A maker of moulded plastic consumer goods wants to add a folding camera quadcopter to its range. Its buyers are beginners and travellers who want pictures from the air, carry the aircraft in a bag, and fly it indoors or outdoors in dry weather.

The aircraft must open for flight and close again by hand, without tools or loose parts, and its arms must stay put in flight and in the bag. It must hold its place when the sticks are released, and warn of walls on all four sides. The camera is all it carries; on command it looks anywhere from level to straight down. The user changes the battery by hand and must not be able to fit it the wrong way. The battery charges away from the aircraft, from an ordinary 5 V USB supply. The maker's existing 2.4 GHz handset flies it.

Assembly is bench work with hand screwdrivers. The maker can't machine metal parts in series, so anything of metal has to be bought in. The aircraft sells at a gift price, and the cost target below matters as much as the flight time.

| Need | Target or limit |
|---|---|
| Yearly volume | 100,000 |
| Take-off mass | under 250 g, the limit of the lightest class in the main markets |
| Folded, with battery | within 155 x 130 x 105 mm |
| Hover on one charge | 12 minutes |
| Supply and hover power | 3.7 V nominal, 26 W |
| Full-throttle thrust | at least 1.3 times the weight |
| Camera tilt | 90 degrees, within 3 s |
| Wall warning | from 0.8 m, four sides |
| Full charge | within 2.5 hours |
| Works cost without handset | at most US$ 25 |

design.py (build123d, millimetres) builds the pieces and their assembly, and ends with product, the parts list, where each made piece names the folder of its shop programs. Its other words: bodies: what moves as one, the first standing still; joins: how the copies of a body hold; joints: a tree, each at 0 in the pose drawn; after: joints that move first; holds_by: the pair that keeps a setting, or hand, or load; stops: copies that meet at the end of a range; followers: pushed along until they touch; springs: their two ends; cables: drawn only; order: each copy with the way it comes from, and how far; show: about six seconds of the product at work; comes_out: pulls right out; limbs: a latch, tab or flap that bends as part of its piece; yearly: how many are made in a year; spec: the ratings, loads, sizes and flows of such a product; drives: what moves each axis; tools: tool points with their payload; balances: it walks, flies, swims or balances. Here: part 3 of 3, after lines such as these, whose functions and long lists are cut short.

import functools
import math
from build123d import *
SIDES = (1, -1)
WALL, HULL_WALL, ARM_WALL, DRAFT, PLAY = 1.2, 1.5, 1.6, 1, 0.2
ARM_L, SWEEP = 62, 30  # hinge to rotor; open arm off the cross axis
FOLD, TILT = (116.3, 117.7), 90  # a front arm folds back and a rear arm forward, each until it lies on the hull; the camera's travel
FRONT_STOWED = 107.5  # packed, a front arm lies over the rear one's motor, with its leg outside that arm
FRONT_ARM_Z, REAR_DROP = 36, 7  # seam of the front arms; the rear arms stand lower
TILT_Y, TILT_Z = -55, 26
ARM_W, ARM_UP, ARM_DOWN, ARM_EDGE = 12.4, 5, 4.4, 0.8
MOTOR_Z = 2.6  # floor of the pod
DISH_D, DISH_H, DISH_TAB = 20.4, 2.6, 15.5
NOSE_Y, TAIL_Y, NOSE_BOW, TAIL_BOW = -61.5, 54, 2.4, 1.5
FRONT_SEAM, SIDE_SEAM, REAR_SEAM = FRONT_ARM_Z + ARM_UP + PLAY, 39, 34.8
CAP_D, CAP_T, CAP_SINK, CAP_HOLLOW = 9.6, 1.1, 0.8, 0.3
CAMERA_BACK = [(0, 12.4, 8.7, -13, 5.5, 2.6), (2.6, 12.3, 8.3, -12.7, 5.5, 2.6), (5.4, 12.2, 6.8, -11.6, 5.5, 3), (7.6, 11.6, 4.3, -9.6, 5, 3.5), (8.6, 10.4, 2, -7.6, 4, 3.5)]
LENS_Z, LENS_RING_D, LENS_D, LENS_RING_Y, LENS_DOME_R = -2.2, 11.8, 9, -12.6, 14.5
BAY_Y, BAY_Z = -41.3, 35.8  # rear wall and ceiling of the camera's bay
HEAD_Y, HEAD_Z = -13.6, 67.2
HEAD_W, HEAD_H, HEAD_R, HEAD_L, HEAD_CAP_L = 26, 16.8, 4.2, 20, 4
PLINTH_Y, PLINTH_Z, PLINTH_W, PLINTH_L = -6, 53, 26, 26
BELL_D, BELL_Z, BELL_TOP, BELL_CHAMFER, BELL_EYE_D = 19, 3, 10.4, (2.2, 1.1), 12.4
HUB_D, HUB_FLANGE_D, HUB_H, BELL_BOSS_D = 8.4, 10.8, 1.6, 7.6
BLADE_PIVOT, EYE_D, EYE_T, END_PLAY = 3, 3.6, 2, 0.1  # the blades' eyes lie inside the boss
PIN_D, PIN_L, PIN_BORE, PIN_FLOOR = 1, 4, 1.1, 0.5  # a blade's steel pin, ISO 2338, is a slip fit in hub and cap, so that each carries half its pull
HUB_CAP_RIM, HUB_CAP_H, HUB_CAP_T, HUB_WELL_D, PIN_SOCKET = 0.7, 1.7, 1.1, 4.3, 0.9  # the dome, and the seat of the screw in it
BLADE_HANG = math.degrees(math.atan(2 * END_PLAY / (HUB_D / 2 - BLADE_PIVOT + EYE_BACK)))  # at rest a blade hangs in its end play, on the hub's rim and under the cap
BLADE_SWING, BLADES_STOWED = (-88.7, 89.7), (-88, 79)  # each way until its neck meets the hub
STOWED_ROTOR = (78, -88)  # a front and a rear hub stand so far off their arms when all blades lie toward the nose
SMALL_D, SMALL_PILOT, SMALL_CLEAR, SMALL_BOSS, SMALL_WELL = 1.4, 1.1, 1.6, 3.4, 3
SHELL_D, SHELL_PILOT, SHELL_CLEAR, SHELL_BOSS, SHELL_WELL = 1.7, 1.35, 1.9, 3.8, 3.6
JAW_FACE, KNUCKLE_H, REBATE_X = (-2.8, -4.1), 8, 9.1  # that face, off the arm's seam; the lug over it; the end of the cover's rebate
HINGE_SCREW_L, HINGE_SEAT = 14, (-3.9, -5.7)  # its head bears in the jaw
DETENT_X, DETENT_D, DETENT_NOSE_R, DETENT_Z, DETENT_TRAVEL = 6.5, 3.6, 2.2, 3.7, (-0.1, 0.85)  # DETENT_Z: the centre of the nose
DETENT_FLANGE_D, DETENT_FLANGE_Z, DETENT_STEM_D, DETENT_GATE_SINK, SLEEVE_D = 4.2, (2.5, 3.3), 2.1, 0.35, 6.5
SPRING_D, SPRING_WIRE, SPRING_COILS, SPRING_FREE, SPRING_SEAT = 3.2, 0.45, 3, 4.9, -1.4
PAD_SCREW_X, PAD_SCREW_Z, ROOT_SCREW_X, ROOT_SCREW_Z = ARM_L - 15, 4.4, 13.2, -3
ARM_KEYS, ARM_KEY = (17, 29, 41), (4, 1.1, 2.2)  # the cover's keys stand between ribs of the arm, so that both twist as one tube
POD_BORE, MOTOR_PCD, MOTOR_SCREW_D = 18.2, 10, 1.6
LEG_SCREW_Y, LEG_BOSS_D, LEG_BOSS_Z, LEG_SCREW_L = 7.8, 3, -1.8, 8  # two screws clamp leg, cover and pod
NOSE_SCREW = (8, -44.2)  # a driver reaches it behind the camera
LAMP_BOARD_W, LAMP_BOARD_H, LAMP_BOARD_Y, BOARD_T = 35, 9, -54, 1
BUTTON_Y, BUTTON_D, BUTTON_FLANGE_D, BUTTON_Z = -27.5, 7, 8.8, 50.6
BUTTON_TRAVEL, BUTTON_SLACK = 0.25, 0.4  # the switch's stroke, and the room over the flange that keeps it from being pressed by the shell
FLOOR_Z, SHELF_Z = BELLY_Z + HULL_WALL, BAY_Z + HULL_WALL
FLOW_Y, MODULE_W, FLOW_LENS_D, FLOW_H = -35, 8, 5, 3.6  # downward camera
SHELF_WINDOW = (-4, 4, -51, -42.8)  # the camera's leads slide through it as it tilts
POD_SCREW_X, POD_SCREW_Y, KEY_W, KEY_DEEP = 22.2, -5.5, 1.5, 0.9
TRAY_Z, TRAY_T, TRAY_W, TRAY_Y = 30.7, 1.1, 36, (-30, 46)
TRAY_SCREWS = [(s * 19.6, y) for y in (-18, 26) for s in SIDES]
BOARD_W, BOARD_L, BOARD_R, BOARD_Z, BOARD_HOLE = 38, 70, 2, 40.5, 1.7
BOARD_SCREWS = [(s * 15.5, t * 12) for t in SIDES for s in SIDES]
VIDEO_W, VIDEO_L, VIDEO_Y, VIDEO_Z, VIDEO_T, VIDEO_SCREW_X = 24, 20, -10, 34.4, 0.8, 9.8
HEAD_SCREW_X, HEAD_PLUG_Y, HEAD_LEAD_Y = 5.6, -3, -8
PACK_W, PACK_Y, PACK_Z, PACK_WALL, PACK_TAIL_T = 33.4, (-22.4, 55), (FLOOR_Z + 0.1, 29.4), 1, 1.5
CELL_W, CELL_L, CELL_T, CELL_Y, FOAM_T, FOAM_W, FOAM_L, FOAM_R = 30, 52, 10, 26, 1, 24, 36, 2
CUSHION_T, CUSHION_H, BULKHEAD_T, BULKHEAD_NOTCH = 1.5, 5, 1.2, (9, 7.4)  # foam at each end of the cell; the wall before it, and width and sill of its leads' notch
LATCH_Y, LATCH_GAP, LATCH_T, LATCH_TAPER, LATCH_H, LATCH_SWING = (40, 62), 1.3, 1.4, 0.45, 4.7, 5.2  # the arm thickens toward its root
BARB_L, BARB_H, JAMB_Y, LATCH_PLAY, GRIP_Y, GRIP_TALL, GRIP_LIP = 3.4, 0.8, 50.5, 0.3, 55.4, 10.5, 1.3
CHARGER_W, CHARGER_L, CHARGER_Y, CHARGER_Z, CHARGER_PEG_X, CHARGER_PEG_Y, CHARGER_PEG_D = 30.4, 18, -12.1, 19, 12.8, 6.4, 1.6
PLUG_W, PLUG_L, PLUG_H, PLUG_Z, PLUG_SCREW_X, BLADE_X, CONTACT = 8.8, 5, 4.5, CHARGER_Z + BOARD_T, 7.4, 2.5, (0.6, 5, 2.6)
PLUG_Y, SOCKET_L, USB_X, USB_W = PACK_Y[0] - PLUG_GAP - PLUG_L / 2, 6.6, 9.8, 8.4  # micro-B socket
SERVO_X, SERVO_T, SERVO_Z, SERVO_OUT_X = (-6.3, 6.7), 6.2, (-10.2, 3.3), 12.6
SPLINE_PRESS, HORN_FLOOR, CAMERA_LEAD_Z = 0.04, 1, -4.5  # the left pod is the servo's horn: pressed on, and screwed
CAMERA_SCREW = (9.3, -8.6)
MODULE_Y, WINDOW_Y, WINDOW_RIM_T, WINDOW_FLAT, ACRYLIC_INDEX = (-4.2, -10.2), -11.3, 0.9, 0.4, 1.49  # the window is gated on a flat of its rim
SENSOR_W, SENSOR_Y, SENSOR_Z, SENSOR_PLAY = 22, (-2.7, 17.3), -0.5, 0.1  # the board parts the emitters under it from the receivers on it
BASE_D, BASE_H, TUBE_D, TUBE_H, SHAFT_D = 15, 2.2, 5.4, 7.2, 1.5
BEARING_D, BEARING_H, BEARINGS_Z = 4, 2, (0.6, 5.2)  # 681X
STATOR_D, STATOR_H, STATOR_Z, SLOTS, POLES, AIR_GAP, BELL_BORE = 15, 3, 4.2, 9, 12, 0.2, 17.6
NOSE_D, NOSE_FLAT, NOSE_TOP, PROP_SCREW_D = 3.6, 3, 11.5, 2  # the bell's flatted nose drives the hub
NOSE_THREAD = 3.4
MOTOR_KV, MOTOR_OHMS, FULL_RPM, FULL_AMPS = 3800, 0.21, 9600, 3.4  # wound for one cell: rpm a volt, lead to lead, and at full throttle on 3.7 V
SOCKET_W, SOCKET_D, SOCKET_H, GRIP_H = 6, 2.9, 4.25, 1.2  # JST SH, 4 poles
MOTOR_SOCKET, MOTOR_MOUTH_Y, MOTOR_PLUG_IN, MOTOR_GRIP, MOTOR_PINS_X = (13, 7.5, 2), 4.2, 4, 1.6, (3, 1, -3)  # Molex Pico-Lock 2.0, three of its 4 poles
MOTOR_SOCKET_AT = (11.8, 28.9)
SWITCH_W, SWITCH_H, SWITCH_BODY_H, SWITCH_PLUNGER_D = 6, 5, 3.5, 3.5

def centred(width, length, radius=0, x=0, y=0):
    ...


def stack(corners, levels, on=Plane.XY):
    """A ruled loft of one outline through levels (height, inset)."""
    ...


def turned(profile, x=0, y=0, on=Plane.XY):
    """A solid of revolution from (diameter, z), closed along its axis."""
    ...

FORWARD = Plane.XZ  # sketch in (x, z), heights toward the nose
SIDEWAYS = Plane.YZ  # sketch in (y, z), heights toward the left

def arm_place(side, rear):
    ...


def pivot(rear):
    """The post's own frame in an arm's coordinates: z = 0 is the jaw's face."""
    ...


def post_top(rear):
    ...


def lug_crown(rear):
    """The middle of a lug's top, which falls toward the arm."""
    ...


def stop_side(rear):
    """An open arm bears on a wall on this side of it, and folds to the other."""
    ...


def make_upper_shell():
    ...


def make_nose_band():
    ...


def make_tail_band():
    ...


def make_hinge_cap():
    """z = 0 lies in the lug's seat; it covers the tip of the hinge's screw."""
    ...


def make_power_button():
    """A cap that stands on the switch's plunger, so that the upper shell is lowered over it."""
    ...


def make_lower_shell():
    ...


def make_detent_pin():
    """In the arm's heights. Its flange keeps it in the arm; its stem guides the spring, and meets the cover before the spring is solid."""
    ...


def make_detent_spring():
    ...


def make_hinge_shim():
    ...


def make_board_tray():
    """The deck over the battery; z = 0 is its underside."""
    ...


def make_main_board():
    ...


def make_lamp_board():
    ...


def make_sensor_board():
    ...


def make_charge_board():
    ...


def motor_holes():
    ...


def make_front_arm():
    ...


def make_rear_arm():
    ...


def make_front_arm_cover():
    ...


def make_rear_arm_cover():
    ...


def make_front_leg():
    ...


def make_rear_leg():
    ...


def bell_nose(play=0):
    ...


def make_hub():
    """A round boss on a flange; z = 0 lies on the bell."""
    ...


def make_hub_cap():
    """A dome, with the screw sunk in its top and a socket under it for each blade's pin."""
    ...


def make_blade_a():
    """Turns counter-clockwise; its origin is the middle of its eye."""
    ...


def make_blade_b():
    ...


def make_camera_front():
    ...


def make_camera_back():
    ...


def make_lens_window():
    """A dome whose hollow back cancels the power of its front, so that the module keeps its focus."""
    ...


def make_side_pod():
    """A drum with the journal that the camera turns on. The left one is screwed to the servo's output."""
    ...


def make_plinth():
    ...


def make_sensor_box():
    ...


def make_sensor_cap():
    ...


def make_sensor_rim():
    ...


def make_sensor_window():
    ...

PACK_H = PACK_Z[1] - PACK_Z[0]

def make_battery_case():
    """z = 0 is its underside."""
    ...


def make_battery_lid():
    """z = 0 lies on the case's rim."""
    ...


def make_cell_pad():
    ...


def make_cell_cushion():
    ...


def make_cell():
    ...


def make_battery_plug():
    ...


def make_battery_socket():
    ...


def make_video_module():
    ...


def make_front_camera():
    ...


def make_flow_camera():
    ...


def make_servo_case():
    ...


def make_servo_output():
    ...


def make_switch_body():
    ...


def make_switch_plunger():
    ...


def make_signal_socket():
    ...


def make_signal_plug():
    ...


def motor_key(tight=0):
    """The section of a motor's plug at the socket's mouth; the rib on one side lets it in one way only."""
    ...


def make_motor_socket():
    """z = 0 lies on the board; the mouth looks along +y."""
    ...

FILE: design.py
def make_motor_plug():
    width, _, height = MOTOR_SOCKET
    with BuildPart() as plug:
        extrude(motor_key(0.04), amount=MOTOR_PLUG_IN)
        with Locations((0, MOTOR_MOUTH_Y, height / 2)):
            Box(width - 2, MOTOR_GRIP, height - 0.2, align=(Align.CENTER, Align.MIN, Align.CENTER))
    return plug.part


def make_motor_base():
    with BuildPart() as base:
        with BuildSketch():
            Circle(BASE_D / 2)
            with PolarLocations(BASE_D / 2, 3, 60):
                Circle(3.2, mode=Mode.SUBTRACT)  # air, and the way out for the leads
            with Locations(*motor_holes()):
                Circle(MOTOR_SCREW_D / 2, mode=Mode.SUBTRACT)
        extrude(amount=BASE_H)
        Cylinder(TUBE_D / 2, TUBE_H, align=(Align.CENTER, Align.CENTER, Align.MIN))
        low, high = BEARINGS_Z[0] + BEARING_H, BEARINGS_Z[1]
        add(turned([(BEARING_D, 0), (BEARING_D, low), (BEARING_D - 0.8, low), (BEARING_D - 0.8, high), (BEARING_D, high), (BEARING_D, TUBE_H)]), mode=Mode.SUBTRACT)
    return base.part


def make_motor_bearing():
    with BuildPart() as bearing:
        Cylinder(BEARING_D / 2, BEARING_H, align=(Align.CENTER, Align.CENTER, Align.MIN))
        Hole(SHAFT_D / 2 + 0.01)
    return bearing.part


@functools.cache
def make_motor_stator():
    with BuildPart() as stator:
        with BuildSketch(Plane.XY.offset(STATOR_Z)):
            Circle(STATOR_D / 2)
            Circle(STATOR_D / 2 - 0.7, mode=Mode.SUBTRACT)
            with PolarLocations(STATOR_D / 2, SLOTS, 180 / SLOTS):
                Rectangle(3, 1.2, mode=Mode.SUBTRACT)
            with PolarLocations(STATOR_D / 3, SLOTS):
                Rectangle(STATOR_D / 3 - 0.8, 1.2)
            Circle(TUBE_D / 2 + 1)
            Circle(TUBE_D / 2, mode=Mode.SUBTRACT)
        extrude(amount=STATOR_H)
    return stator.part


def make_motor_winding():
    with BuildPart() as winding:
        for k in range(SLOTS):
            add(stack(centred(2.6, STATOR_H + 2, 1, y=STATOR_Z + STATOR_H / 2), [(TUBE_D / 2 + 1.1, 0), (STATOR_D / 2 - 1, -0.3)], SIDEWAYS).rotate(Axis.Z, k * 360 / SLOTS))
        with BuildSketch(Plane.XY.offset(STATOR_Z - 0.9)):
            Circle(TUBE_D / 2 + 1.6)
            Circle(TUBE_D / 2 + 0.6, mode=Mode.SUBTRACT)  # the links from coil to coil
        extrude(amount=0.6)
        add(make_motor_stator(), mode=Mode.SUBTRACT)
    return winding.part


def make_motor_magnets():
    with BuildPart() as magnets:
        with BuildSketch(Plane.XY.offset(STATOR_Z - 0.5)):
            Circle(BELL_BORE / 2)
            Circle(STATOR_D / 2 + AIR_GAP, mode=Mode.SUBTRACT)
            with PolarLocations(STATOR_D / 2, POLES):
                Rectangle(BELL_BORE - STATOR_D - 0.5, 0.7, mode=Mode.SUBTRACT)
        extrude(amount=STATOR_H + 1)
    return magnets.part


def make_motor_bell():
    under = BELL_TOP - 1.4
    with BuildPart() as bell:
        add(turned([(BELL_D, BELL_Z), (BELL_D, BELL_TOP - BELL_CHAMFER[1]), (BELL_D - 2 * BELL_CHAMFER[0], BELL_TOP)]))
        fillet(bell.edges().filter_by(GeomType.CIRCLE).sort_by(Axis.Z)[1], 0.8)
        add(turned([(BELL_BORE, BELL_Z), (BELL_BORE, under - 0.6), (BELL_BORE - 2, under)]), mode=Mode.SUBTRACT)
        with BuildSketch(Plane.XY.offset(under)):
            Circle(BELL_EYE_D / 2)
            Circle(BELL_BOSS_D / 2, mode=Mode.SUBTRACT)
            with PolarLocations(BELL_EYE_D / 4, 4):
                Rectangle(BELL_EYE_D, 1.2, mode=Mode.SUBTRACT)  # spokes between the air windows
        extrude(amount=2, mode=Mode.SUBTRACT)
        extrude(bell_nose().moved(Pos(0, 0, BELL_TOP)), amount=NOSE_TOP - BELL_TOP)
        clip = BEARINGS_Z[0] - 0.05
        add(turned([(SHAFT_D, -0.2), (SHAFT_D, clip - 0.3), (2.6, clip - 0.3), (2.6, clip), (SHAFT_D, clip), (SHAFT_D, TUBE_H + 0.05), (2.4, TUBE_H + 0.05), (NOSE_D, TUBE_H + 0.6), (NOSE_D, under)]))
        with Locations((0, 0, NOSE_TOP)):
            Hole(PROP_SCREW_D / 2, NOSE_THREAD)
    return bell.part


def make_blade_pin():
    with BuildPart() as pin:
        Cylinder(PIN_D / 2, PIN_L, align=(Align.CENTER, Align.CENTER, Align.MIN))
        chamfer(pin.edges().filter_by(GeomType.CIRCLE), PIN_D / 10)
    return pin.part


def pan_screw(d, length, head_d, head_h, point):
    with BuildPart() as screw:
        add(turned([(d * (0.2 if point > 1 else 0.75), -length), (d, point - length), (d, 0), (head_d, 0), (head_d, 0.45 * head_h), (0.88 * head_d, 0.8 * head_h), (0.62 * head_d, head_h)]))
        with BuildSketch(Plane.XY.offset(head_h)):
            Rectangle(0.55 * head_d, 0.13 * head_d)
            Rectangle(0.13 * head_d, 0.55 * head_d)
        extrude(amount=-0.55 * head_h, mode=Mode.SUBTRACT)
    return screw.part


def make_small_screw():
    return pan_screw(SMALL_D, 5, 2.7, 1.16, 1.12)


def make_short_screw():
    return pan_screw(SMALL_D, 4, 2.7, 1.16, 1.12)


@functools.cache
def make_long_screw():
    return pan_screw(SMALL_D, LEG_SCREW_L, 2.7, 1.16, 1.12)


def make_shell_screw():
    return pan_screw(SHELL_D, 6, 3.2, 1.41, 1.36)


def make_hinge_screw():
    return pan_screw(SHELL_D, HINGE_SCREW_L, 3.2, 1.41, 1.36)


def make_motor_screw():
    return pan_screw(MOTOR_SCREW_D, 3, 3.2, 1.3, 0.19)


def make_prop_screw():
    return pan_screw(PROP_SCREW_D, 6, 4, 1.6, 0.24)


# ---------------------------------------------------------------- where things stand

# Each corner: (side, rear, name, rotor's angle from its arm, hand: 1 turns counter-clockwise)
CORNERS = [(1, False, "front left", 97, -1), (-1, False, "front right", 89, 1), (1, True, "rear left", 96, 1), (-1, True, "rear right", 92, -1)]
ARMS = [arm_place(side, rear) for side, rear, *_ in CORNERS]
MOTORS = [place * Pos(ARM_L, 0, MOTOR_Z) for place in ARMS]
ROTORS = [motor * Rot(0, 0, corner[3]) for motor, corner in zip(MOTORS, CORNERS)]
EYE_Z = BELL_TOP + HUB_H + END_PLAY + EYE_T / 2
BLADES = [[rotor * Rot(0, 0, a) * Pos(BLADE_PIVOT, 0, EYE_Z) * Rot(0, BLADE_HANG, 0) for a in (0, 180)] for rotor in ROTORS]
CAMERA = Pos(0, TILT_Y, TILT_Z)
HEAD = Pos(0, HEAD_Y, HEAD_Z)
REAR = [corner[1] for corner in CORNERS]
HINGES = [place * pivot(rear) for place, rear in zip(ARMS, REAR)]
DETENTS = [place * Pos(DETENT_X, 0, 0) for place in ARMS]
LEGS = [place * Pos(ARM_L, 0, -ARM_DOWN) for place in ARMS]
PODS = [CAMERA * Rot(0, a, 0) for a in (0, 180)]
PACK = Pos(0, 0, PACK_Z[0])
FLIP = Rot(180, 0, 0)
BOARD_TOP, LAMP_BOARD_Z = BOARD_Z + BOARD_T, SHELF_Z + LAMP_BOARD_H / 2

CELL_END = CELL_Y - CELL_L / 2
CUSHIONS = [PACK * Pos(0, y, PACK_WALL + FOAM_T + CUSHION_H / 2) * FORWARD.location for y in (CELL_END, CELL_END + CELL_L + CUSHION_T)]

# Where the leads meet the boards, in each board's own plan; the motors' sockets hang under the main board and open toward its ends
PHASE_PADS = [[(side * (16.4 - 3.7 * k), (1 if rear else -1) * (BOARD_L / 2 - 7)) for k in range(3)] for side, rear, *_ in CORNERS]
MOTOR_PLUGS = [Pos(side * MOTOR_SOCKET_AT[0], (1 if rear else -1) * MOTOR_SOCKET_AT[1], BOARD_Z) * (Rot(0, 180, 0) if rear else FLIP) for side, rear, *_ in CORNERS]
POWER_PADS = [(-s * BLADE_X, 2.2 - BOARD_L / 2) for s in SIDES]
SOCKETS = {"video": (15.6, -4.2), "head": (0, HEAD_PLUG_Y), "servo": (-15.6, -4.2), "lamps": (-15.6, 4.2)}
PLUGS = [Pos(x, y, BOARD_TOP) * Rot(0, 0, math.copysign(90, x) if x else 0) for x, y in SOCKETS.values()]
AERIAL_PAD = (16.3, 6.6)
SENSOR_PADS = [(x, HEAD_PLUG_Y - HEAD_Y - sum(SENSOR_Y) / 2 + y) for x, y in ((-0.8, -0.8), (0.8, -0.8), (0.8, 0.8), (-0.8, 0.8))]
LAMP_PADS = [(-4.5, -2), (-6.5, -2)]
CELL_PADS = [(-s * BLADE_X, 0.7) for s in SIDES]
THERMISTOR_PAD = (-13.8, 3.2)

if __name__ == "__main__":
    front_arm, rear_arm, front_cover, rear_cover = make_front_arm(), make_rear_arm(), make_front_arm_cover(), make_rear_arm_cover()
    pin, spring, shim, cap = make_detent_pin(), make_detent_spring(), make_hinge_shim(), make_hinge_cap()
    front_leg, rear_leg, pod = make_front_leg(), make_rear_leg(), make_side_pod()
    hub, hub_cap, blade_a, blade_b, blade_pin = make_hub(), make_hub_cap(), make_blade_a(), make_blade_b(), make_blade_pin()
    base, bearing, stator, winding, magnets, bell = make_motor_base(), make_motor_bearing(), make_motor_stator(), make_motor_winding(), make_motor_magnets(), make_motor_bell()
    small, short, shell_screw, motor_screw, prop_screw = make_small_screw(), make_short_screw(), make_shell_screw(), make_motor_screw(), make_prop_screw()
    hinge_screw, socket, plug = make_hinge_screw(), make_signal_socket(), make_signal_plug()
    motor_socket, motor_plug, cushion = make_motor_socket(), make_motor_plug(), make_cell_cushion()
    assembly = Compound(children=[
        Location() * make_lower_shell(),  # Lower shell-1
        Location() * make_upper_shell(),  # Upper shell-1
        Location() * make_nose_band(),  # Nose band-1
        Location() * make_tail_band(),  # Tail band-1
        *[place * Pos(post_top(rear).X, 0, HINGE_SEAT[rear]) * FLIP * hinge_screw for place, rear in zip(ARMS, REAR)],  # Hinge screw
        *[Pos(s * NOSE_SCREW[0], NOSE_SCREW[1], FRONT_SEAM - WALL) * FLIP * shell_screw for s in SIDES],  # Shell screw
        *[Pos(s * HEAD_SCREW_X, PLINTH_Y, PLINTH_Z - WALL) * FLIP * shell_screw for s in SIDES],  # Shell screw
        *[place * lug_crown(rear) * Pos(0, 0, -CAP_SINK) * cap for place, rear in zip(ARMS, REAR)],  # Hinge cap
        *[place * shim for place in HINGES],  # Hinge shim
        *[place * pin for place in DETENTS],  # Detent pin
        *[place * Pos(0, 0, SPRING_SEAT) * spring for place in DETENTS],  # Detent spring
        *[place * front_arm for place in ARMS[:2]],  # Front arm
        *[place * rear_arm for place in ARMS[2:]],  # Rear arm
        *[place * front_cover for place in ARMS[:2]],  # Front arm cover
        *[place * rear_cover for place in ARMS[2:]],  # Rear arm cover
        *[place * front_leg for place in LEGS[:2]],  # Front leg
        *[place * rear_leg for place in LEGS[2:]],  # Rear leg
        *[place * Pos(PAD_SCREW_X, 0, PAD_SCREW_Z) * small for place in ARMS],  # Small screw
        *[place * Pos(ROOT_SCREW_X, 0, ROOT_SCREW_Z) * FLIP * small for place in ARMS],  # Small screw
        *[place * Pos(0, s * LEG_SCREW_Y, -DISH_H) * FLIP * make_long_screw() for place in LEGS for s in SIDES],  # Long screw
        *[place * base for place in MOTORS],  # Motor base
        *[place * Pos(0, 0, z) * bearing for place in MOTORS for z in BEARINGS_Z],  # Motor bearing
        *[place * stator for place in MOTORS],  # Motor stator
        *[place * winding for place in MOTORS],  # Motor winding
        *[place * magnets for place in ROTORS],  # Motor magnets
        *[place * bell for place in ROTORS],  # Motor bell
        *[place * Pos(x, y, -WALL) * FLIP * motor_screw for place in MOTORS for x, y in motor_holes()],  # Motor screw
        *[place * Pos(0, 0, BELL_TOP) * hub for place in ROTORS],  # Hub
        *[place * Pos(s * BLADE_PIVOT, 0, BELL_TOP + PIN_FLOOR) * blade_pin for place in ROTORS for s in SIDES],  # Blade pin
        *[place * blade_a for k in (1, 2) for place in BLADES[k]],  # Blade A
        *[place * blade_b for k in (0, 3) for place in BLADES[k]],  # Blade B
        *[place * Pos(0, 0, EYE_Z + EYE_T / 2 + END_PLAY) * hub_cap for place in ROTORS],  # Hub cap
        *[place * Pos(0, 0, EYE_Z + EYE_T / 2 + END_PLAY + HUB_CAP_T) * prop_screw for place in ROTORS],  # Propeller screw
        CAMERA * make_camera_front(),  # Camera front-1
        CAMERA * make_camera_back(),  # Camera back-1
        CAMERA * Pos(0, WINDOW_Y, LENS_Z) * FORWARD.location * make_lens_window(),  # Lens window-1
        CAMERA * Pos(0, MODULE_Y[1], LENS_Z) * FORWARD.location * make_front_camera(),  # Front camera module-1
        CAMERA * make_servo_case(),  # Tilt servo case-1
        CAMERA * make_servo_output(),  # Tilt servo output-1
        *[place * pod for place in PODS],  # Side pod
        *[CAMERA * Pos(s * CAMERA_SCREW[0], WALL, CAMERA_SCREW[1]) * Rot(-90, 0, 0) * small for s in SIDES],  # Small screw
        *[place * Pos(POD_SCREW_X, POD_SCREW_Y, 0) * Rot(0, 90, 0) * small for place in PODS],  # Small screw
        Pos(0, FLOW_Y, FLOOR_Z) * FLIP * make_flow_camera(),  # Flow camera module-1
        Pos(0, PLUG_Y, PLUG_Z) * make_battery_plug(),  # Battery plug-1
        Pos(0, 0, TRAY_Z) * make_board_tray(),  # Board tray-1
        Pos(0, VIDEO_Y, VIDEO_Z) * make_video_module(),  # Video module-1
        Pos(0, 0, BOARD_Z) * make_main_board(),  # Main board-1
        *[Pos(x, y, TRAY_Z + TRAY_T) * small for x, y in TRAY_SCREWS],  # Small screw
        *[Pos(x, y, BOARD_TOP) * small for x, y in BOARD_SCREWS],  # Small screw
        *[Pos(s * PLUG_SCREW_X, PLUG_Y, PLUG_Z + 1) * short for s in SIDES],  # Short screw
        *[Pos(s * VIDEO_SCREW_X, VIDEO_Y, VIDEO_Z + VIDEO_T) * short for s in SIDES],  # Short screw
        CAMERA * Pos(SERVO_OUT_X + HORN_FLOOR, 0, 0) * Rot(0, 90, 0) * short,  # Short screw-5
        *[place * motor_socket for place in MOTOR_PLUGS],  # Motor socket
        *[place * motor_plug for place in MOTOR_PLUGS],  # Motor plug
        *[place * socket for place in PLUGS],  # Signal socket
        *[place * plug for place in PLUGS],  # Signal plug
        Pos(0, BUTTON_Y, BOARD_TOP) * make_switch_body(),  # Power switch-1
        Pos(0, BUTTON_Y, BOARD_TOP) * make_switch_plunger(),  # Power switch plunger-1
        Pos(0, BUTTON_Y, BUTTON_Z) * make_power_button(),  # Power button-1
        Pos(0, LAMP_BOARD_Y, LAMP_BOARD_Z) * FORWARD.location * make_lamp_board(),  # Lamp board-1
        Pos(0, PLINTH_Y, PLINTH_Z) * make_plinth(),  # Plinth-1
        HEAD * make_sensor_box(),  # Sensor box-1
        HEAD * make_sensor_cap(),  # Sensor cap-1
        HEAD * Pos(0, -HEAD_CAP_L, 0) * FORWARD.location * make_sensor_rim(),  # Sensor rim-1
        HEAD * Pos(0, -HEAD_CAP_L, 0) * FORWARD.location * make_sensor_window(),  # Sensor window-1
        HEAD * Pos(0, sum(SENSOR_Y) / 2, SENSOR_Z) * make_sensor_board(),  # Sensor board-1
        PACK * make_battery_case(),  # Battery case-1
        Pos(0, 0, PACK_Z[1]) * make_battery_lid(),  # Battery lid-1
        PACK * Pos(0, CELL_Y, PACK_WALL) * make_cell_pad(),  # Cell pad-1
        *[place * cushion for place in CUSHIONS],  # Cell cushion
        PACK * Pos(0, CELL_Y, PACK_WALL + FOAM_T) * make_cell(),  # Cell-1
        Pos(0, CHARGER_Y, CHARGER_Z) * make_charge_board(),  # Charge board-1
        Pos(0, PACK_Y[0], PLUG_Z) * make_battery_socket(),  # Battery socket-1
    ])


# ---------------------------------------------------------------- the product

X, Y, Z = Vector(1, 0, 0), Vector(0, 1, 0), Vector(0, 0, 1)
NAMES = [corner[2] for corner in CORNERS]
ARM_NAMES, COVERS, LEG_NAMES = ([f"{end} {piece}-{n}" for end in ("Front", "Rear") for n in (1, 2)] for piece in ("arm", "arm cover", "leg"))
BLADE_NAMES = [["Blade B-1", "Blade B-2"], ["Blade A-1", "Blade A-2"], ["Blade A-3", "Blade A-4"], ["Blade B-3", "Blade B-4"]]
BLACK, SILVER = "#26272a plastic", "#d9dbde plastic"
MOTOR = f"brushless outrunner motor 1503, {MOTOR_KV} KV, {MOTOR_OHMS} ohm, 3.7 V 6 A, 9 slots, 12 poles"
SERVO = "micro servo 1.7 g, 3.7 V 0.2 A, coreless motor, 250:1 plastic gears, potentiometer, 0.015 N m"
SWITCH = "tactile switch 6 x 6 x 5, surface mount, 1.6 N"


def copies(piece, first, count=1):
    return [f"{piece}-{first + k}" for k in range(count)]


def moulded(piece, material="ABS", finish=BLACK):
    return {piece: {"folder": piece.lower().replace(" ", "_"), "material": material, "finish": finish}}


def bought(name, material, finish, grams, **more):
    return {"bought": name, "material": material, "finish": finish, "grams": grams, **more}


def tapped(d, pitch, x, y, z0, z1):
    return {"male": False, "d": d, "pitch": pitch, "from": [x, y, z0], "to": [x, y, z1]}


def put(names, way=None, travel=20):
    return {"put": names if isinstance(names, list) else [names], **({"from": way, "travel": travel} if way else {})}


def stator_parts(k):
    return [f"Motor base-{k + 1}", f"Motor stator-{k + 1}", f"Motor winding-{k + 1}", *copies("Motor bearing", 2 * k + 1, 2)]


def rotor_parts(k):
    return [f"Motor bell-{k + 1}", f"Motor magnets-{k + 1}"]


def arm_steps(k):
    return [put(ARM_NAMES[k]), put(stator_parts(k) + rotor_parts(k), Z), put(copies("Motor screw", 3 * k + 1, 3), -Z),
            put(f"Detent pin-{k + 1}", -Z), put(f"Detent spring-{k + 1}", -Z), put(COVERS[k], -Z),
            put(f"Small screw-{k + 1}", Z), put(f"Small screw-{k + 5}", -Z), put(LEG_NAMES[k], -Z), put(copies("Long screw", 2 * k + 1, 2), -Z, 40)]


def stowed(k):
    """Both blades of a rotor are folded to one side, which will face the nose."""
    _, rear, name, angle, hand = CORNERS[k]
    return {f"{name} rotor": STOWED_ROTOR[rear] - hand * angle, **{f"{name} blade {n}": swing for n, swing in enumerate(BLADES_STOWED, 1)}}


def fold_joint(k):
    side, rear, name, *_ = CORNERS[k]
    return {"name": f"{name} fold", "type": "hinge", "on": "frame", "moves": f"{name} arm", "at": HINGES[k].position, "axis": Plane(HINGES[k]).z_dir * -side * stop_side(rear),
            "range": [0, FOLD[rear]], "after": stowed(k), "holds_by": [f"Detent pin-{k + 1}", "Upper shell-1"], "lifted": True}


def latch_limb(side, name):
    inner = PACK_W / 2 + LATCH_GAP
    x0, x1 = sorted((side * (inner - 0.5), side * (inner + LATCH_T + GRIP_LIP + 0.5)))
    return {"name": name, "of": "Battery case-1", "box": [[x0, LATCH_Y[0] + 0.6, 0], [x1, LATCH_Y[1] + 0.5, PACK_H + 0.5]],
            "at": [side * (inner + LATCH_T / 2), LATCH_Y[0], PACK_Z[1] - LATCH_H / 2], "axis": side * Z, "range": [0, LATCH_SWING]}


def bent_way(body, d, *corners):
    """Points and headings along straight lengths of a lead, with bends of three diameters' radius between them."""
    points, radius = [Vector(corner) for corner in corners], LEAD_BEND * d
    ways = [(b - a).normalized() for a, b in zip(points, points[1:])]
    through = [(points[0], ways[0])]
    for tip, a, b in zip(points[1:], ways, ways[1:]):
        half = math.radians(a.get_angle(b)) / 2
        reach, sag = radius * math.tan(half), radius / math.cos(half) - radius
        through += [(tip - a * reach, a), *[(tip + (b - a).normalized() * sag, (a + b).normalized())] * (half > 0.4), (tip + b * reach, b)]
    through.append((points[-1], ways[-1]))
    return [[body, at, way] for k, (at, way) in enumerate(through) if not k or (at - through[k - 1][0]).length > 0.02]


def lead(d, colour, *lengths):
    """lengths: a body and its corners, for each body that the lead lies on."""
    return {"d": d, "finish": f"{colour} silicone", "through": [point for body, *corners in lengths for point in bent_way(body, d, *corners)]}


def round_post(k, high, *corners):
    """Points in the root's window, at the level that a lead has at the detent; y counts toward the side that the arm folds to."""
    side, rear, *_ = CORNERS[k]
    return [(HINGES[k] * Pos(x, -side * stop_side(rear) * y, high - JAW_FACE[False])).position for x, y in corners]


def along_arm(k, low, high, *pod):
    """From the pod along the arm and past its post, on the side that it folds to, so that folding slackens the lead."""
    side, rear, name, *_ = CORNERS[k]
    corners = [*pod, (PAD_SCREW_X + 2.5, 2.85, low), (ARM_KEYS[1], 2.85, low), (ROOT_SCREW_X + 4, 2.85, high), (ROOT_SCREW_X - 1.5, 2.85, high), (DETENT_X + 1, 3.95, high)]
    beam = [(ARMS[k] * Pos(u, -side * stop_side(rear) * v, w)).position for u, v, w in corners]
    return f"{name} arm", *beam, *round_post(k, high, *([(-0.6, 4), (-2, 3.4)] if rear else [(4.2, 3.95), (2.4, 4.3)]))


def phase_lead(k, n):
    """From the winding, down through the pod's floor, along the arm and through the hull's mouth into its plug."""
    side, rear, *_ = CORNERS[k]
    low, high = 0.8 - n, 2.9 - PHASE_D * n
    pins = [(MOTOR_PLUGS[k] * Pos(x, MOTOR_MOUTH_Y + MOTOR_GRIP, MOTOR_SOCKET[2] / 2)).position for x in MOTOR_PINS_X]
    pin = sorted(pins, key=lambda at: -abs(at.X))[n]
    if rear:
        mouth = round_post(k, high, (-3.8, 1.2), (-6.6 - n / 3, -4 - n))
        hull = [*mouth, mouth[-1] + (-side * 0.6, 0, 6 + n), pin + Y * (9 + n)]
    else:
        hull = [ARMS[k].position + (-side * 9, 5.8 - 0.8 * n, high), pin - Y * (4 + 0.8 * n)]
    return lead(PHASE_D, "black", along_arm(k, low, high, (ARM_L - 5.1, 1 - n, MOTOR_Z + 3), (ARM_L - 5.1, 1 - n, low)), ("frame", *hull, pin))


def aerial(k, *corners):
    """A coaxial lead through a front arm; its last quarter wave is bared of the screen, and hangs in the leg."""
    side, low, high = CORNERS[k][0], -2.15, 0.35
    mouth = ARMS[k].position + (-side * 9, 3.6, high)
    return lead(AERIAL_D, "grey", along_arm(k, low, high, (ARM_L, 0, 3 - FRONT_ARM_Z), (ARM_L, 0, low)), ("frame", mouth, mouth + (-side * 2.6, 0.6, 0), *corners))


def power_lead(colour, x, y):
    """The battery plug's pigtail has a loop, so that the board lifts out and turns over."""
    low, high, out = PLUG_Z + PLUG_H / 2, BOARD_Z - 7.5, math.copysign(17, x)
    return lead(POWER_D, colour, ("frame", (x, PLUG_Y - PLUG_L / 2, low), (x, y - 2.2, low), (out, y - 2.2, low), (out, y - 1.2, high), (x, y, high), (x, y, BOARD_TOP)))


def into_plug(name, d, x=0, y=0):
    """The last two corners of a lead that goes down into a plug of the main board."""
    top = Vector(*SOCKETS[name], BOARD_TOP + SOCKET_H + GRIP_H) + (x, y, 0)
    return [top + Z * (LEAD_BEND * d + 0.1), top]


def out_of_camera(x, z, *inside):
    """Out of the slot in the camera's back and up through the shelf's window, in a loop that tilting slackens. Returns the camera's length, and the first corner on the frame."""
    return ("camera", *[(CAMERA * Pos(at)).position for at in (*inside, (x, CAMERA_BACK[-1][0] + 0.8, z))]), (x, SHELF_WINDOW[3] - 1, BAY_Z)


def servo_wire(k, colour):
    x, z = 0.6 * k - 2.4, CAMERA_LEAD_Z - 0.7
    inside, window = out_of_camera(x, z, (x, SERVO_T / 2, z))
    return lead(WIRE_D, colour, inside, ("frame", window, (*window[:2], 43.4), (x - 7, -30, 43.8), (SOCKETS["servo"][0] + 0.6 * k, -14, 48.6), *into_plug("servo", WIRE_D, 0.6 * k)))


def camera_flex():
    over, behind, z = SERVO_Z[1] + 0.5, SERVO_T / 2 + 1.2, CAMERA_LEAD_Z + 0.7
    inside, window = out_of_camera(0, z, (0, MODULE_Y[0], 1), (0, MODULE_Y[0] + 0.7, 1), (0, MODULE_Y[0] + 0.7, over), (0, behind, over), (0, behind, z))
    return lead(FLEX_T, "orange", inside, ("frame", window, (*window[:2], SHELF_Z + 1.2), (-1, -38.5, SHELF_Z + 1.2), (-6, -35.5, VIDEO_TOP), (-6, VIDEO_SOCKET_Y, VIDEO_TOP)))


LEAD_BEND, PHASE_D, POWER_D, WIRE_D, BUNDLE_D, AERIAL_D, FLEX_T = 3, 0.9, 1.6, 0.5, 1.2, 0.6, 0.2  # a bundle is four twisted wires, a flex 6 wide
VIDEO_TOP, VIDEO_SOCKET_Y = VIDEO_Z + VIDEO_T + 1.1, VIDEO_Y - VIDEO_L / 2 + 0.2
LATCHES = {"left battery latch": 1, "right battery latch": -1}
STOWED = {joint: value for k in range(4) for joint, value in stowed(k).items()}

product = {
    "name": "Folding camera quadcopter",
    "yearly": 100000,
    "pieces": {
        **{name: entry for piece in ("Lower shell", "Upper shell", "Hinge cap", "Power button", "Board tray", "Front arm", "Rear arm", "Front arm cover", "Rear arm cover", "Front leg", "Rear leg",
                                     "Camera front", "Camera back", "Side pod", "Plinth", "Sensor box", "Sensor cap", "Battery case", "Battery lid") for name, entry in moulded(piece).items()},
        **moulded("Nose band", "PC", SILVER),  # painted, with two clear lamp spots
        **moulded("Tail band", "ABS", SILVER), **moulded("Sensor rim", "ABS", SILVER),  # painted
        **moulded("Lens window", "acrylic", "clear"), **moulded("Sensor window", "acrylic", "#08080a plastic"),  # a black grade that passes infrared
        **moulded("Hub", "PA6-GF30"), **moulded("Hub cap", "PA6-GF30"), **moulded("Blade A", "PA6"), **moulded("Blade B", "PA6"),
        **moulded("Detent pin", "acetal (POM)", "white plastic"),
        "Detent spring": {"folder": "detent_spring", "material": "spring steel", "finish": "blackened steel"},
        "Hinge shim": {"folder": "hinge_shim", "material": "PET", "finish": "black plastic"},
        "Cell pad": {"folder": "cell_pad", "material": "foam", "finish": "black foam"},
        "Cell cushion": {"folder": "cell_cushion", "material": "foam", "finish": "black foam"},
        **{name: {"folder": name.lower().replace(" ", "_"), "material": "FR4", "finish": "green"} for name in ("Main board", "Sensor board", "Charge board", "Lamp board")},
        "Motor base": bought(MOTOR, "aluminium", "black anodised", 0.85, threads=[tapped(MOTOR_SCREW_D, 0.35, x, y, 0, BASE_H) for x, y in motor_holes()]),
        "Motor bearing": bought(MOTOR, "bearing steel", "steel", 0.12),
        "Motor stator": bought(MOTOR, "silicon steel", "dark grey paint", 1.8),
        "Motor winding": bought(MOTOR, "copper", "copper", 1.6),
        "Motor magnets": bought(MOTOR, "neodymium", "nickel", 1.5),
        "Motor bell": bought(MOTOR, "aluminium and steel", "aluminium", 3.1, threads=[tapped(PROP_SCREW_D, 0.4, 0, 0, NOSE_TOP, NOSE_TOP - NOSE_THREAD)]),
        "Tilt servo case": bought(SERVO, "PC", "black plastic", 1.6), "Tilt servo output": bought(SERVO, "acetal", "white plastic", 0.1),
        "Power switch": bought(SWITCH, "pa6", "black plastic", 0.25), "Power switch plunger": bought(SWITCH, "pom", "grey plastic", 0.03),
        "Front camera module": bought("camera module 720p, 8 x 8, 3.3 V 0.3 W, with lens and lead", "plastic, glass", "black plastic", 0.8),
        "Flow camera module": bought("optical flow camera module, 8 x 8, 3.3 V 0.1 W, with lens and lead", "plastic, glass", "black plastic", 0.5),
        "Video module": bought("Wi-Fi video module for two cameras, 24 x 20, 3.7 V 1 W", "FR4", "blue paint", 2.6),
        "Cell": bought("lithium polymer pouch cell 103052, 3.7 V, 1800 mAh, 25 C, with protection board (over-charge, deep discharge, short circuit) and thermistor", "foil pouch, lithium polymer", "silver foil", 35),
        "Battery plug": bought("blade battery connector, 2 poles at 5 mm, 20 A, panel plug", "PA6, brass", "black plastic", 0.6),
        "Battery socket": bought("blade battery connector, 2 poles at 5 mm, 20 A, board socket", "PA6, brass", "black plastic", 0.5),
        "Signal socket": bought("JST SH top-entry socket BM04B, 4 poles at 1 mm, 1 A", "PA9T", "ivory plastic", 0.08),
        "Signal plug": bought("JST SH plug housing SHR-04V, 4 poles at 1 mm, 1 A, crimped", "PBT", "white plastic", 0.04),
        "Motor socket": bought("Molex Pico-Lock 2.0 side-entry socket 205338-0004, 4 poles at 2 mm, 6.5 A", "LCP", "black plastic", 0.25),
        "Motor plug": bought("Molex Pico-Lock 2.0 plug housing 205341, 4 poles at 2 mm, 6.5 A, crimped", "PA6", "black plastic", 0.12),
        "Blade pin": {"bought": f"ISO2338 {PIN_D}x{PIN_L}", "finish": "stainless steel"},
        "Shell screw": {"bought": "TAPPING 1.7x6", "finish": "blackened steel"},
        "Small screw": {"bought": "TAPPING 1.4x5", "finish": "blackened steel"},
        "Short screw": {"bought": "TAPPING 1.4x4", "finish": "blackened steel"},
        "Hinge screw": {"bought": "TAPPING 1.7x14", "finish": "blackened steel"},
        "Long screw": {"bought": "TAPPING 1.4x8", "finish": "blackened steel"},
        "Motor screw": {"bought": "ISO7045 M1.6x3 with nylon locking patch"},
        "Propeller screw": {"bought": "ISO7045 M2x6 with nylon locking patch", "finish": "stainless steel"},
    },

    "bodies": {
        "frame": ["Lower shell-1"],
        **{f"{name} arm": [ARM_NAMES[k], COVERS[k], LEG_NAMES[k], f"Detent spring-{k + 1}", f"Small screw-{k + 1}", f"Small screw-{k + 5}", *copies("Long screw", 2 * k + 1, 2),
                           *copies("Motor screw", 3 * k + 1, 3), *stator_parts(k)] for k, name in enumerate(NAMES)},
        **{f"{name} detent": [f"Detent pin-{k + 1}"] for k, name in enumerate(NAMES)},
        **{f"{name} rotor": [*rotor_parts(k), f"Hub-{k + 1}", *copies("Blade pin", 2 * k + 1, 2), f"Hub cap-{k + 1}", f"Propeller screw-{k + 1}"] for k, name in enumerate(NAMES)},
        **{f"{name} blade {n + 1}": [BLADE_NAMES[k][n]] for k, name in enumerate(NAMES) for n in (0, 1)},
        "camera": ["Camera front-1", "Camera back-1", "Lens window-1", "Front camera module-1", "Tilt servo case-1", *copies("Small screw", 9, 2)],
        "button": ["Power button-1"],
        "plunger": ["Power switch plunger-1"],
        "battery": ["Battery case-1", "Battery lid-1", "Cell pad-1", *copies("Cell cushion", 1, 2), "Cell-1", "Charge board-1", "Battery socket-1"],
    },
    "joins": [
        ["Nose band-1", "Upper shell-1", "glue"], ["Tail band-1", "Upper shell-1", "glue"],
        ["Lens window-1", "Camera front-1", "glue"], ["Front camera module-1", "Camera front-1", "glue"], ["Flow camera module-1", "Lower shell-1", "glue"],
        ["Sensor cap-1", "Sensor box-1", "glue"], ["Sensor window-1", "Sensor cap-1", "glue"], ["Sensor rim-1", "Sensor cap-1", "glue"],
        ["Power switch-1", "Main board-1", "solder"], ["Battery socket-1", "Charge board-1", "solder"],
        *[[cap, "Upper shell-1", "glue"] for cap in copies("Hinge cap", 1, 4)], ["Tilt servo output-1", "Side pod-1", "press"],
        *[join for kind in ("Signal", "Motor") for n in range(1, 5)
          for join in ([f"{kind} socket-{n}", "Main board-1", "solder"], [f"{kind} plug-{n}", f"{kind} socket-{n}", "press"])],
        ["Cell pad-1", "Battery case-1", "glue"], ["Cell-1", "Cell pad-1", "glue"], *[[pad, "Cell-1", "glue"] for pad in copies("Cell cushion", 1, 2)],  # self-adhesive foam
        ["Battery lid-1", "Battery case-1", "weld"],  # ultrasonic; the rim is drawn as welded, without its energy director
    ],
    "joints": [
        *[fold_joint(k) for k in range(4)],
        *[{"name": f"{name} detent", "type": "slide", "on": f"{name} arm", "moves": f"{name} detent", "at": (DETENTS[k] * Pos(0, 0, DETENT_Z)).position, "axis": -Z, "range": DETENT_TRAVEL}
          for k, name in enumerate(NAMES)],
        *[{"name": f"{name} rotor", "type": "hinge", "on": f"{name} arm", "moves": f"{name} rotor", "at": MOTORS[k].position, "axis": CORNERS[k][4] * Z} for k, name in enumerate(NAMES)],
        *[{"name": f"{name} blade {n + 1}", "type": "hinge", "on": f"{name} rotor", "moves": f"{name} blade {n + 1}", "at": BLADES[k][n].position, "axis": CORNERS[k][4] * -Z,
           "range": BLADE_SWING, "holds_by": "load"} for k, name in enumerate(NAMES) for n in (0, 1)],
        {"name": "camera tilt", "type": "hinge", "on": "frame", "moves": "camera", "at": CAMERA.position, "axis": X, "range": [0, TILT]},
        {"name": "power button", "type": "slide", "on": "frame", "moves": "button", "at": [0, BUTTON_Y, BUTTON_Z], "axis": -Z, "range": [-BUTTON_SLACK, BUTTON_TRAVEL]},
        {"name": "power switch", "type": "slide", "on": "frame", "moves": "plunger", "at": [0, BUTTON_Y, BOARD_TOP + SWITCH_H], "axis": -Z, "range": [0, BUTTON_TRAVEL]},
        {"name": "battery", "type": "slide", "on": "frame", "moves": "battery", "at": [0, TAIL_Y, sum(PACK_Z) / 2], "axis": Y, "range": [0, TAIL_Y - PACK_Y[0]], "comes_out": True,
         "after": dict.fromkeys(LATCHES, LATCH_SWING)},
    ],
    "limbs": [latch_limb(side, name) for name, side in LATCHES.items()],
    "stops": [*[{"joint": f"{name} fold", "at": at, "between": [ARM_NAMES[k], shell]} for k, name in enumerate(NAMES) for at, shell in ((0, "Upper shell-1"), (FOLD[REAR[k]], "Lower shell-1"))],
              *[{"joint": f"{name} detent", "at": at, "between": [f"Detent pin-{k + 1}", piece]} for k, name in enumerate(NAMES) for at, piece in zip(DETENT_TRAVEL, (ARM_NAMES[k], COVERS[k]))],
              *[{"joint": f"{name} blade {n + 1}", "at": at, "between": [BLADE_NAMES[k][n], f"Hub-{k + 1}"]} for k, name in enumerate(NAMES) for n in (0, 1) for at in BLADE_SWING],
              {"joint": "power button", "at": -BUTTON_SLACK, "between": ["Power button-1", "Upper shell-1"]},
              {"joint": "power button", "at": BUTTON_TRAVEL, "between": ["Power button-1", "Power switch plunger-1"]},
              {"joint": "power switch", "at": BUTTON_TRAVEL, "between": ["Power switch plunger-1", "Power switch-1"]},
              {"joint": "battery", "at": 0, "between": ["Battery case-1", "Lower shell-1"]}],
    "followers": [{"joint": "power switch", "between": ["Power switch plunger-1", "Power button-1"], "toward": -1},  # the switch's own dome pushes it up
                  *[{"joint": f"{name} detent", "between": [f"Detent pin-{k + 1}", "Upper shell-1"], "toward": -1} for k, name in enumerate(NAMES)]],
    "springs": [{"copy": f"Detent spring-{k + 1}", "from": [f"{name} arm", (DETENTS[k] * Pos(0, 0, SPRING_SEAT)).position],
                 "to": [f"{name} detent", (DETENTS[k] * Pos(0, 0, DETENT_FLANGE_Z[0])).position]} for k, name in enumerate(NAMES)],
    "drives": [*[{"joint": f"{name} rotor", "by": [f"Motor stator-{k + 1}", f"Motor magnets-{k + 1}"], "rated": 0.008, "peak": 0.013, "speed": 54000} for k, name in enumerate(NAMES)],
               {"joint": "camera tilt", "by": ["Tilt servo output-1", "Tilt servo case-1"], "rated": 0.007, "peak": 0.015, "speed": 45}],
    "tools": [{"on": "Camera front-1", "at": [0, TILT_Y + LENS_RING_Y, TILT_Z + LENS_Z], "payload_kg": 0}],
    "balances": True,
    # Rails. PACK: the cell, 3.7 V, 7 A in hover and 16 A at most, through its protection, a 20 A fuse, the blade connector and a 1.6 mm pigtail to the main switch.
    # VBAT: PACK behind the main switch, which the power button toggles without the flight controller. VSW: PACK behind the same toggle and a 1.1 A resettable fuse, 0.8 A.
    # +3V0: the main board's regulator on VSW, 0.1 A. 5 V: the battery's USB socket, 1 A, to its switching charger when it is drawn out.
    # Each motor: three phase leads and a plug (J6 to J9) from its own controller and three half bridges on VBAT, 5 A at most; its position is read from the back voltage. No brakes, no fan.
    # Tilt servo (VSW, ground, pulse): socket J4. Obstacle head (VSW, ground, two signals): J3. Lamps (VSW, switched return): J5. Video module (VSW, ground, serial): J2. Control aerial: J10.
    # Both cameras plug into the video module. The handset's stop ends the throttle signals, which resistors then hold low; the power button cuts the drives' supply.
    "cables": [
        *[phase_lead(k, n) for k in range(4) for n in range(3)],
        *[power_lead(colour, x, y) for colour, (x, y) in zip(("red", "black"), POWER_PADS)],
        # the cell's two poles and its thermistor
        *[lead(POWER_D, colour, ("battery", (x, CELL_END, PLUG_Z + 5), (x, CHARGER_Y + y, PLUG_Z + 5), (x, CHARGER_Y + y, PLUG_Z))) for colour, (x, y) in zip(("red", "black"), CELL_PADS)],
        lead(WIRE_D, "white", ("battery", *[(-3.9, CELL_END - y, PLUG_Z + 4.6) for y in (0, 5)], *[(THERMISTOR_PAD[0], CHARGER_Y + THERMISTOR_PAD[1], PLUG_Z + z) for z in (3, 0)])),
        # the cameras' flat leads, and the servo's three wires
        camera_flex(),
        lead(FLEX_T, "orange", ("frame", (0, FLOW_Y - 3, FLOOR_Z + FLOW_H), (0, FLOW_Y - 3, VIDEO_TOP), (6, -35.5, VIDEO_TOP), (6, VIDEO_SOCKET_Y, VIDEO_TOP))),
        *[servo_wire(k, colour) for k, colour in enumerate(("red", "black", "white"), -1)],
        lead(BUNDLE_D, "white", ("frame", (9, VIDEO_Y + VIDEO_L / 2 - 2, VIDEO_TOP), (13, -2, VIDEO_TOP), (19.9, 6, VIDEO_TOP), (19.9, 6, 42.5), (16.6, 5, 50.6), *into_plug("video", BUNDLE_D))),
        # the head's lead has a loop, so that the upper shell lifts far enough to unplug it
        lead(BUNDLE_D, "grey", ("frame", (0, HEAD_PLUG_Y, HEAD_Z + SENSOR_Z), (0, HEAD_PLUG_Y, 63.3), (0, HEAD_LEAD_Y, 59.5), (0, HEAD_LEAD_Y, 47.5), (7, -17, 47), (11.5, -6, 47),
                                (10, 7, 50), (0, 7, 50.6), *into_plug("head", BUNDLE_D))),
        *[lead(WIRE_D, colour, ("frame", (x, LAMP_BOARD_Y, LAMP_BOARD_Z + z), (x, LAMP_BOARD_Y + 3, LAMP_BOARD_Z + z), (o - 4.3, -47, 45), (o - 4.3, -39, 45), (o - 11, -28, 46),
                                (o - 11, SOCKETS["lamps"][1] + o, 48.5), *into_plug("lamps", WIRE_D, y=o))) for colour, (x, z), o in zip(("red", "black"), LAMP_PADS, (0.4, -0.4))],
        # the control aerial in the left front leg, the video aerial in the right one
        aerial(0, (21.3, 9, VIDEO_TOP), (21.3, 9, BOARD_TOP + 2.5), (*AERIAL_PAD, BOARD_TOP + 2.5), (*AERIAL_PAD, BOARD_TOP)),
        aerial(1, (-20, -24, VIDEO_TOP), *[(-VIDEO_W / 2 - x, VIDEO_Y - 7, VIDEO_Z + VIDEO_T / 2) for x in (3, 0)]),
    ],
    "order": [
        put("Lower shell-1"), put("Flow camera module-1", Z, 35), put("Battery plug-1", Z, 35), put(copies("Short screw", 1, 2), Z, 35), put(copies("Hinge shim", 1, 4), Z),
        put("Board tray-1", Z), put(copies("Small screw", 13, 4), Z), put("Video module-1", Z), put(copies("Short screw", 3, 2), Z),
        {"group": "servo", "steps": [put(["Tilt servo case-1", "Tilt servo output-1"]), put("Side pod-1", X), put("Short screw-5", X)]},
        {"group": "camera", "steps": [put("Camera front-1"), put("Lens window-1", -Y), put("Front camera module-1", Y), put("@servo", Y), put("Side pod-2", Y), put("Camera back-1", Y),
                                      put(copies("Small screw", 9, 2), Y)]},
        put("@camera", -Z, 30), put("Small screw-11", X, 10), put("Small screw-12", -X, 10),
        *[step for k, name in enumerate(NAMES) for step in ({"group": f"{name} arm", "steps": arm_steps(k)}, put(f"@{name} arm", Z, 50))],
        {"group": "main board", "steps": [put("Main board-1"), put(["Power switch-1", "Power switch plunger-1"], Z), put(copies("Signal socket", 1, 4), Z), put(copies("Motor socket", 1, 4), -Z)]},
        put("@main board", Z), put(copies("Small screw", 17, 4), Z),
        *[{"put": copies("Motor plug", first, 2), "path": [way * (MOTOR_PLUG_IN + 2.1), 20 * Z]} for first, way in ((1, -Y), (3, Y))],
        put("Lamp board-1", Z), put(["Signal plug-1", "Signal plug-3", "Signal plug-4"], Z), put("Power button-1", Z),
        {"group": "head", "steps": [put("Sensor box-1"), put("Sensor board-1", -Y, 25), put("Sensor cap-1", -Y), put("Sensor window-1", -Y), put("Sensor rim-1", -Y)]},
        {"group": "top", "steps": [put("Upper shell-1"), put("Plinth-1", Z), put("@head", Z), put(copies("Shell screw", 3, 2), -Z, 25), put("Tail band-1", Y), put(copies("Hinge cap", 1, 4), Z)]},
        put("Signal plug-2", Z), put("@top", Z, 25), put(copies("Hinge screw", 1, 4), -Z, 30), put(copies("Shell screw", 1, 2), -Z, 35), put("Nose band-1", -Y),
        put(copies("Hub", 1, 4), Z), put(copies("Blade pin", 1, 8), Z), put([name for names in BLADE_NAMES for name in names], Z), put(copies("Hub cap", 1, 4), Z), put(copies("Propeller screw", 1, 4), Z),
        {"group": "battery", "steps": [put("Battery case-1"), put("Cell pad-1", Z), {"group": "charger", "steps": [put("Charge board-1"), put("Battery socket-1", Z)]}, put("@charger", Z),
                                       {"group": "cell", "steps": [put("Cell-1"), put("Cell cushion-1", -Y), put("Cell cushion-2", Y)]}, put("@cell", Z), put("Battery lid-1", Z)]},
        put("@battery", Y, 80),
    ],
    "show": [
        {"move": {"power button": BUTTON_TRAVEL}, "seconds": 0.3},
        {"move": {"power button": 0, **{f"{name} rotor": 1080 for name in NAMES}, "camera tilt": TILT}, "light": True, "seconds": 1.8, "steady": True},
        {"move": {**{f"{name} rotor": 2160 + STOWED[f"{name} rotor"] for name in NAMES}, "camera tilt": 0}, "seconds": 1.8, "steady": True},
        {"move": {joint: value for joint, value in STOWED.items() if "blade" in joint}, "seconds": 0.6},
        {"move": {f"{name} fold": FOLD[True] for name in NAMES[2:]}, "seconds": 1},
        {"move": {f"{name} fold": FRONT_STOWED for name in NAMES[:2]}, "seconds": 1},
    ],
    "spec": {"grams": 215, "volts": 3.7, "watts": 26, "run_hours": 0.2},
}
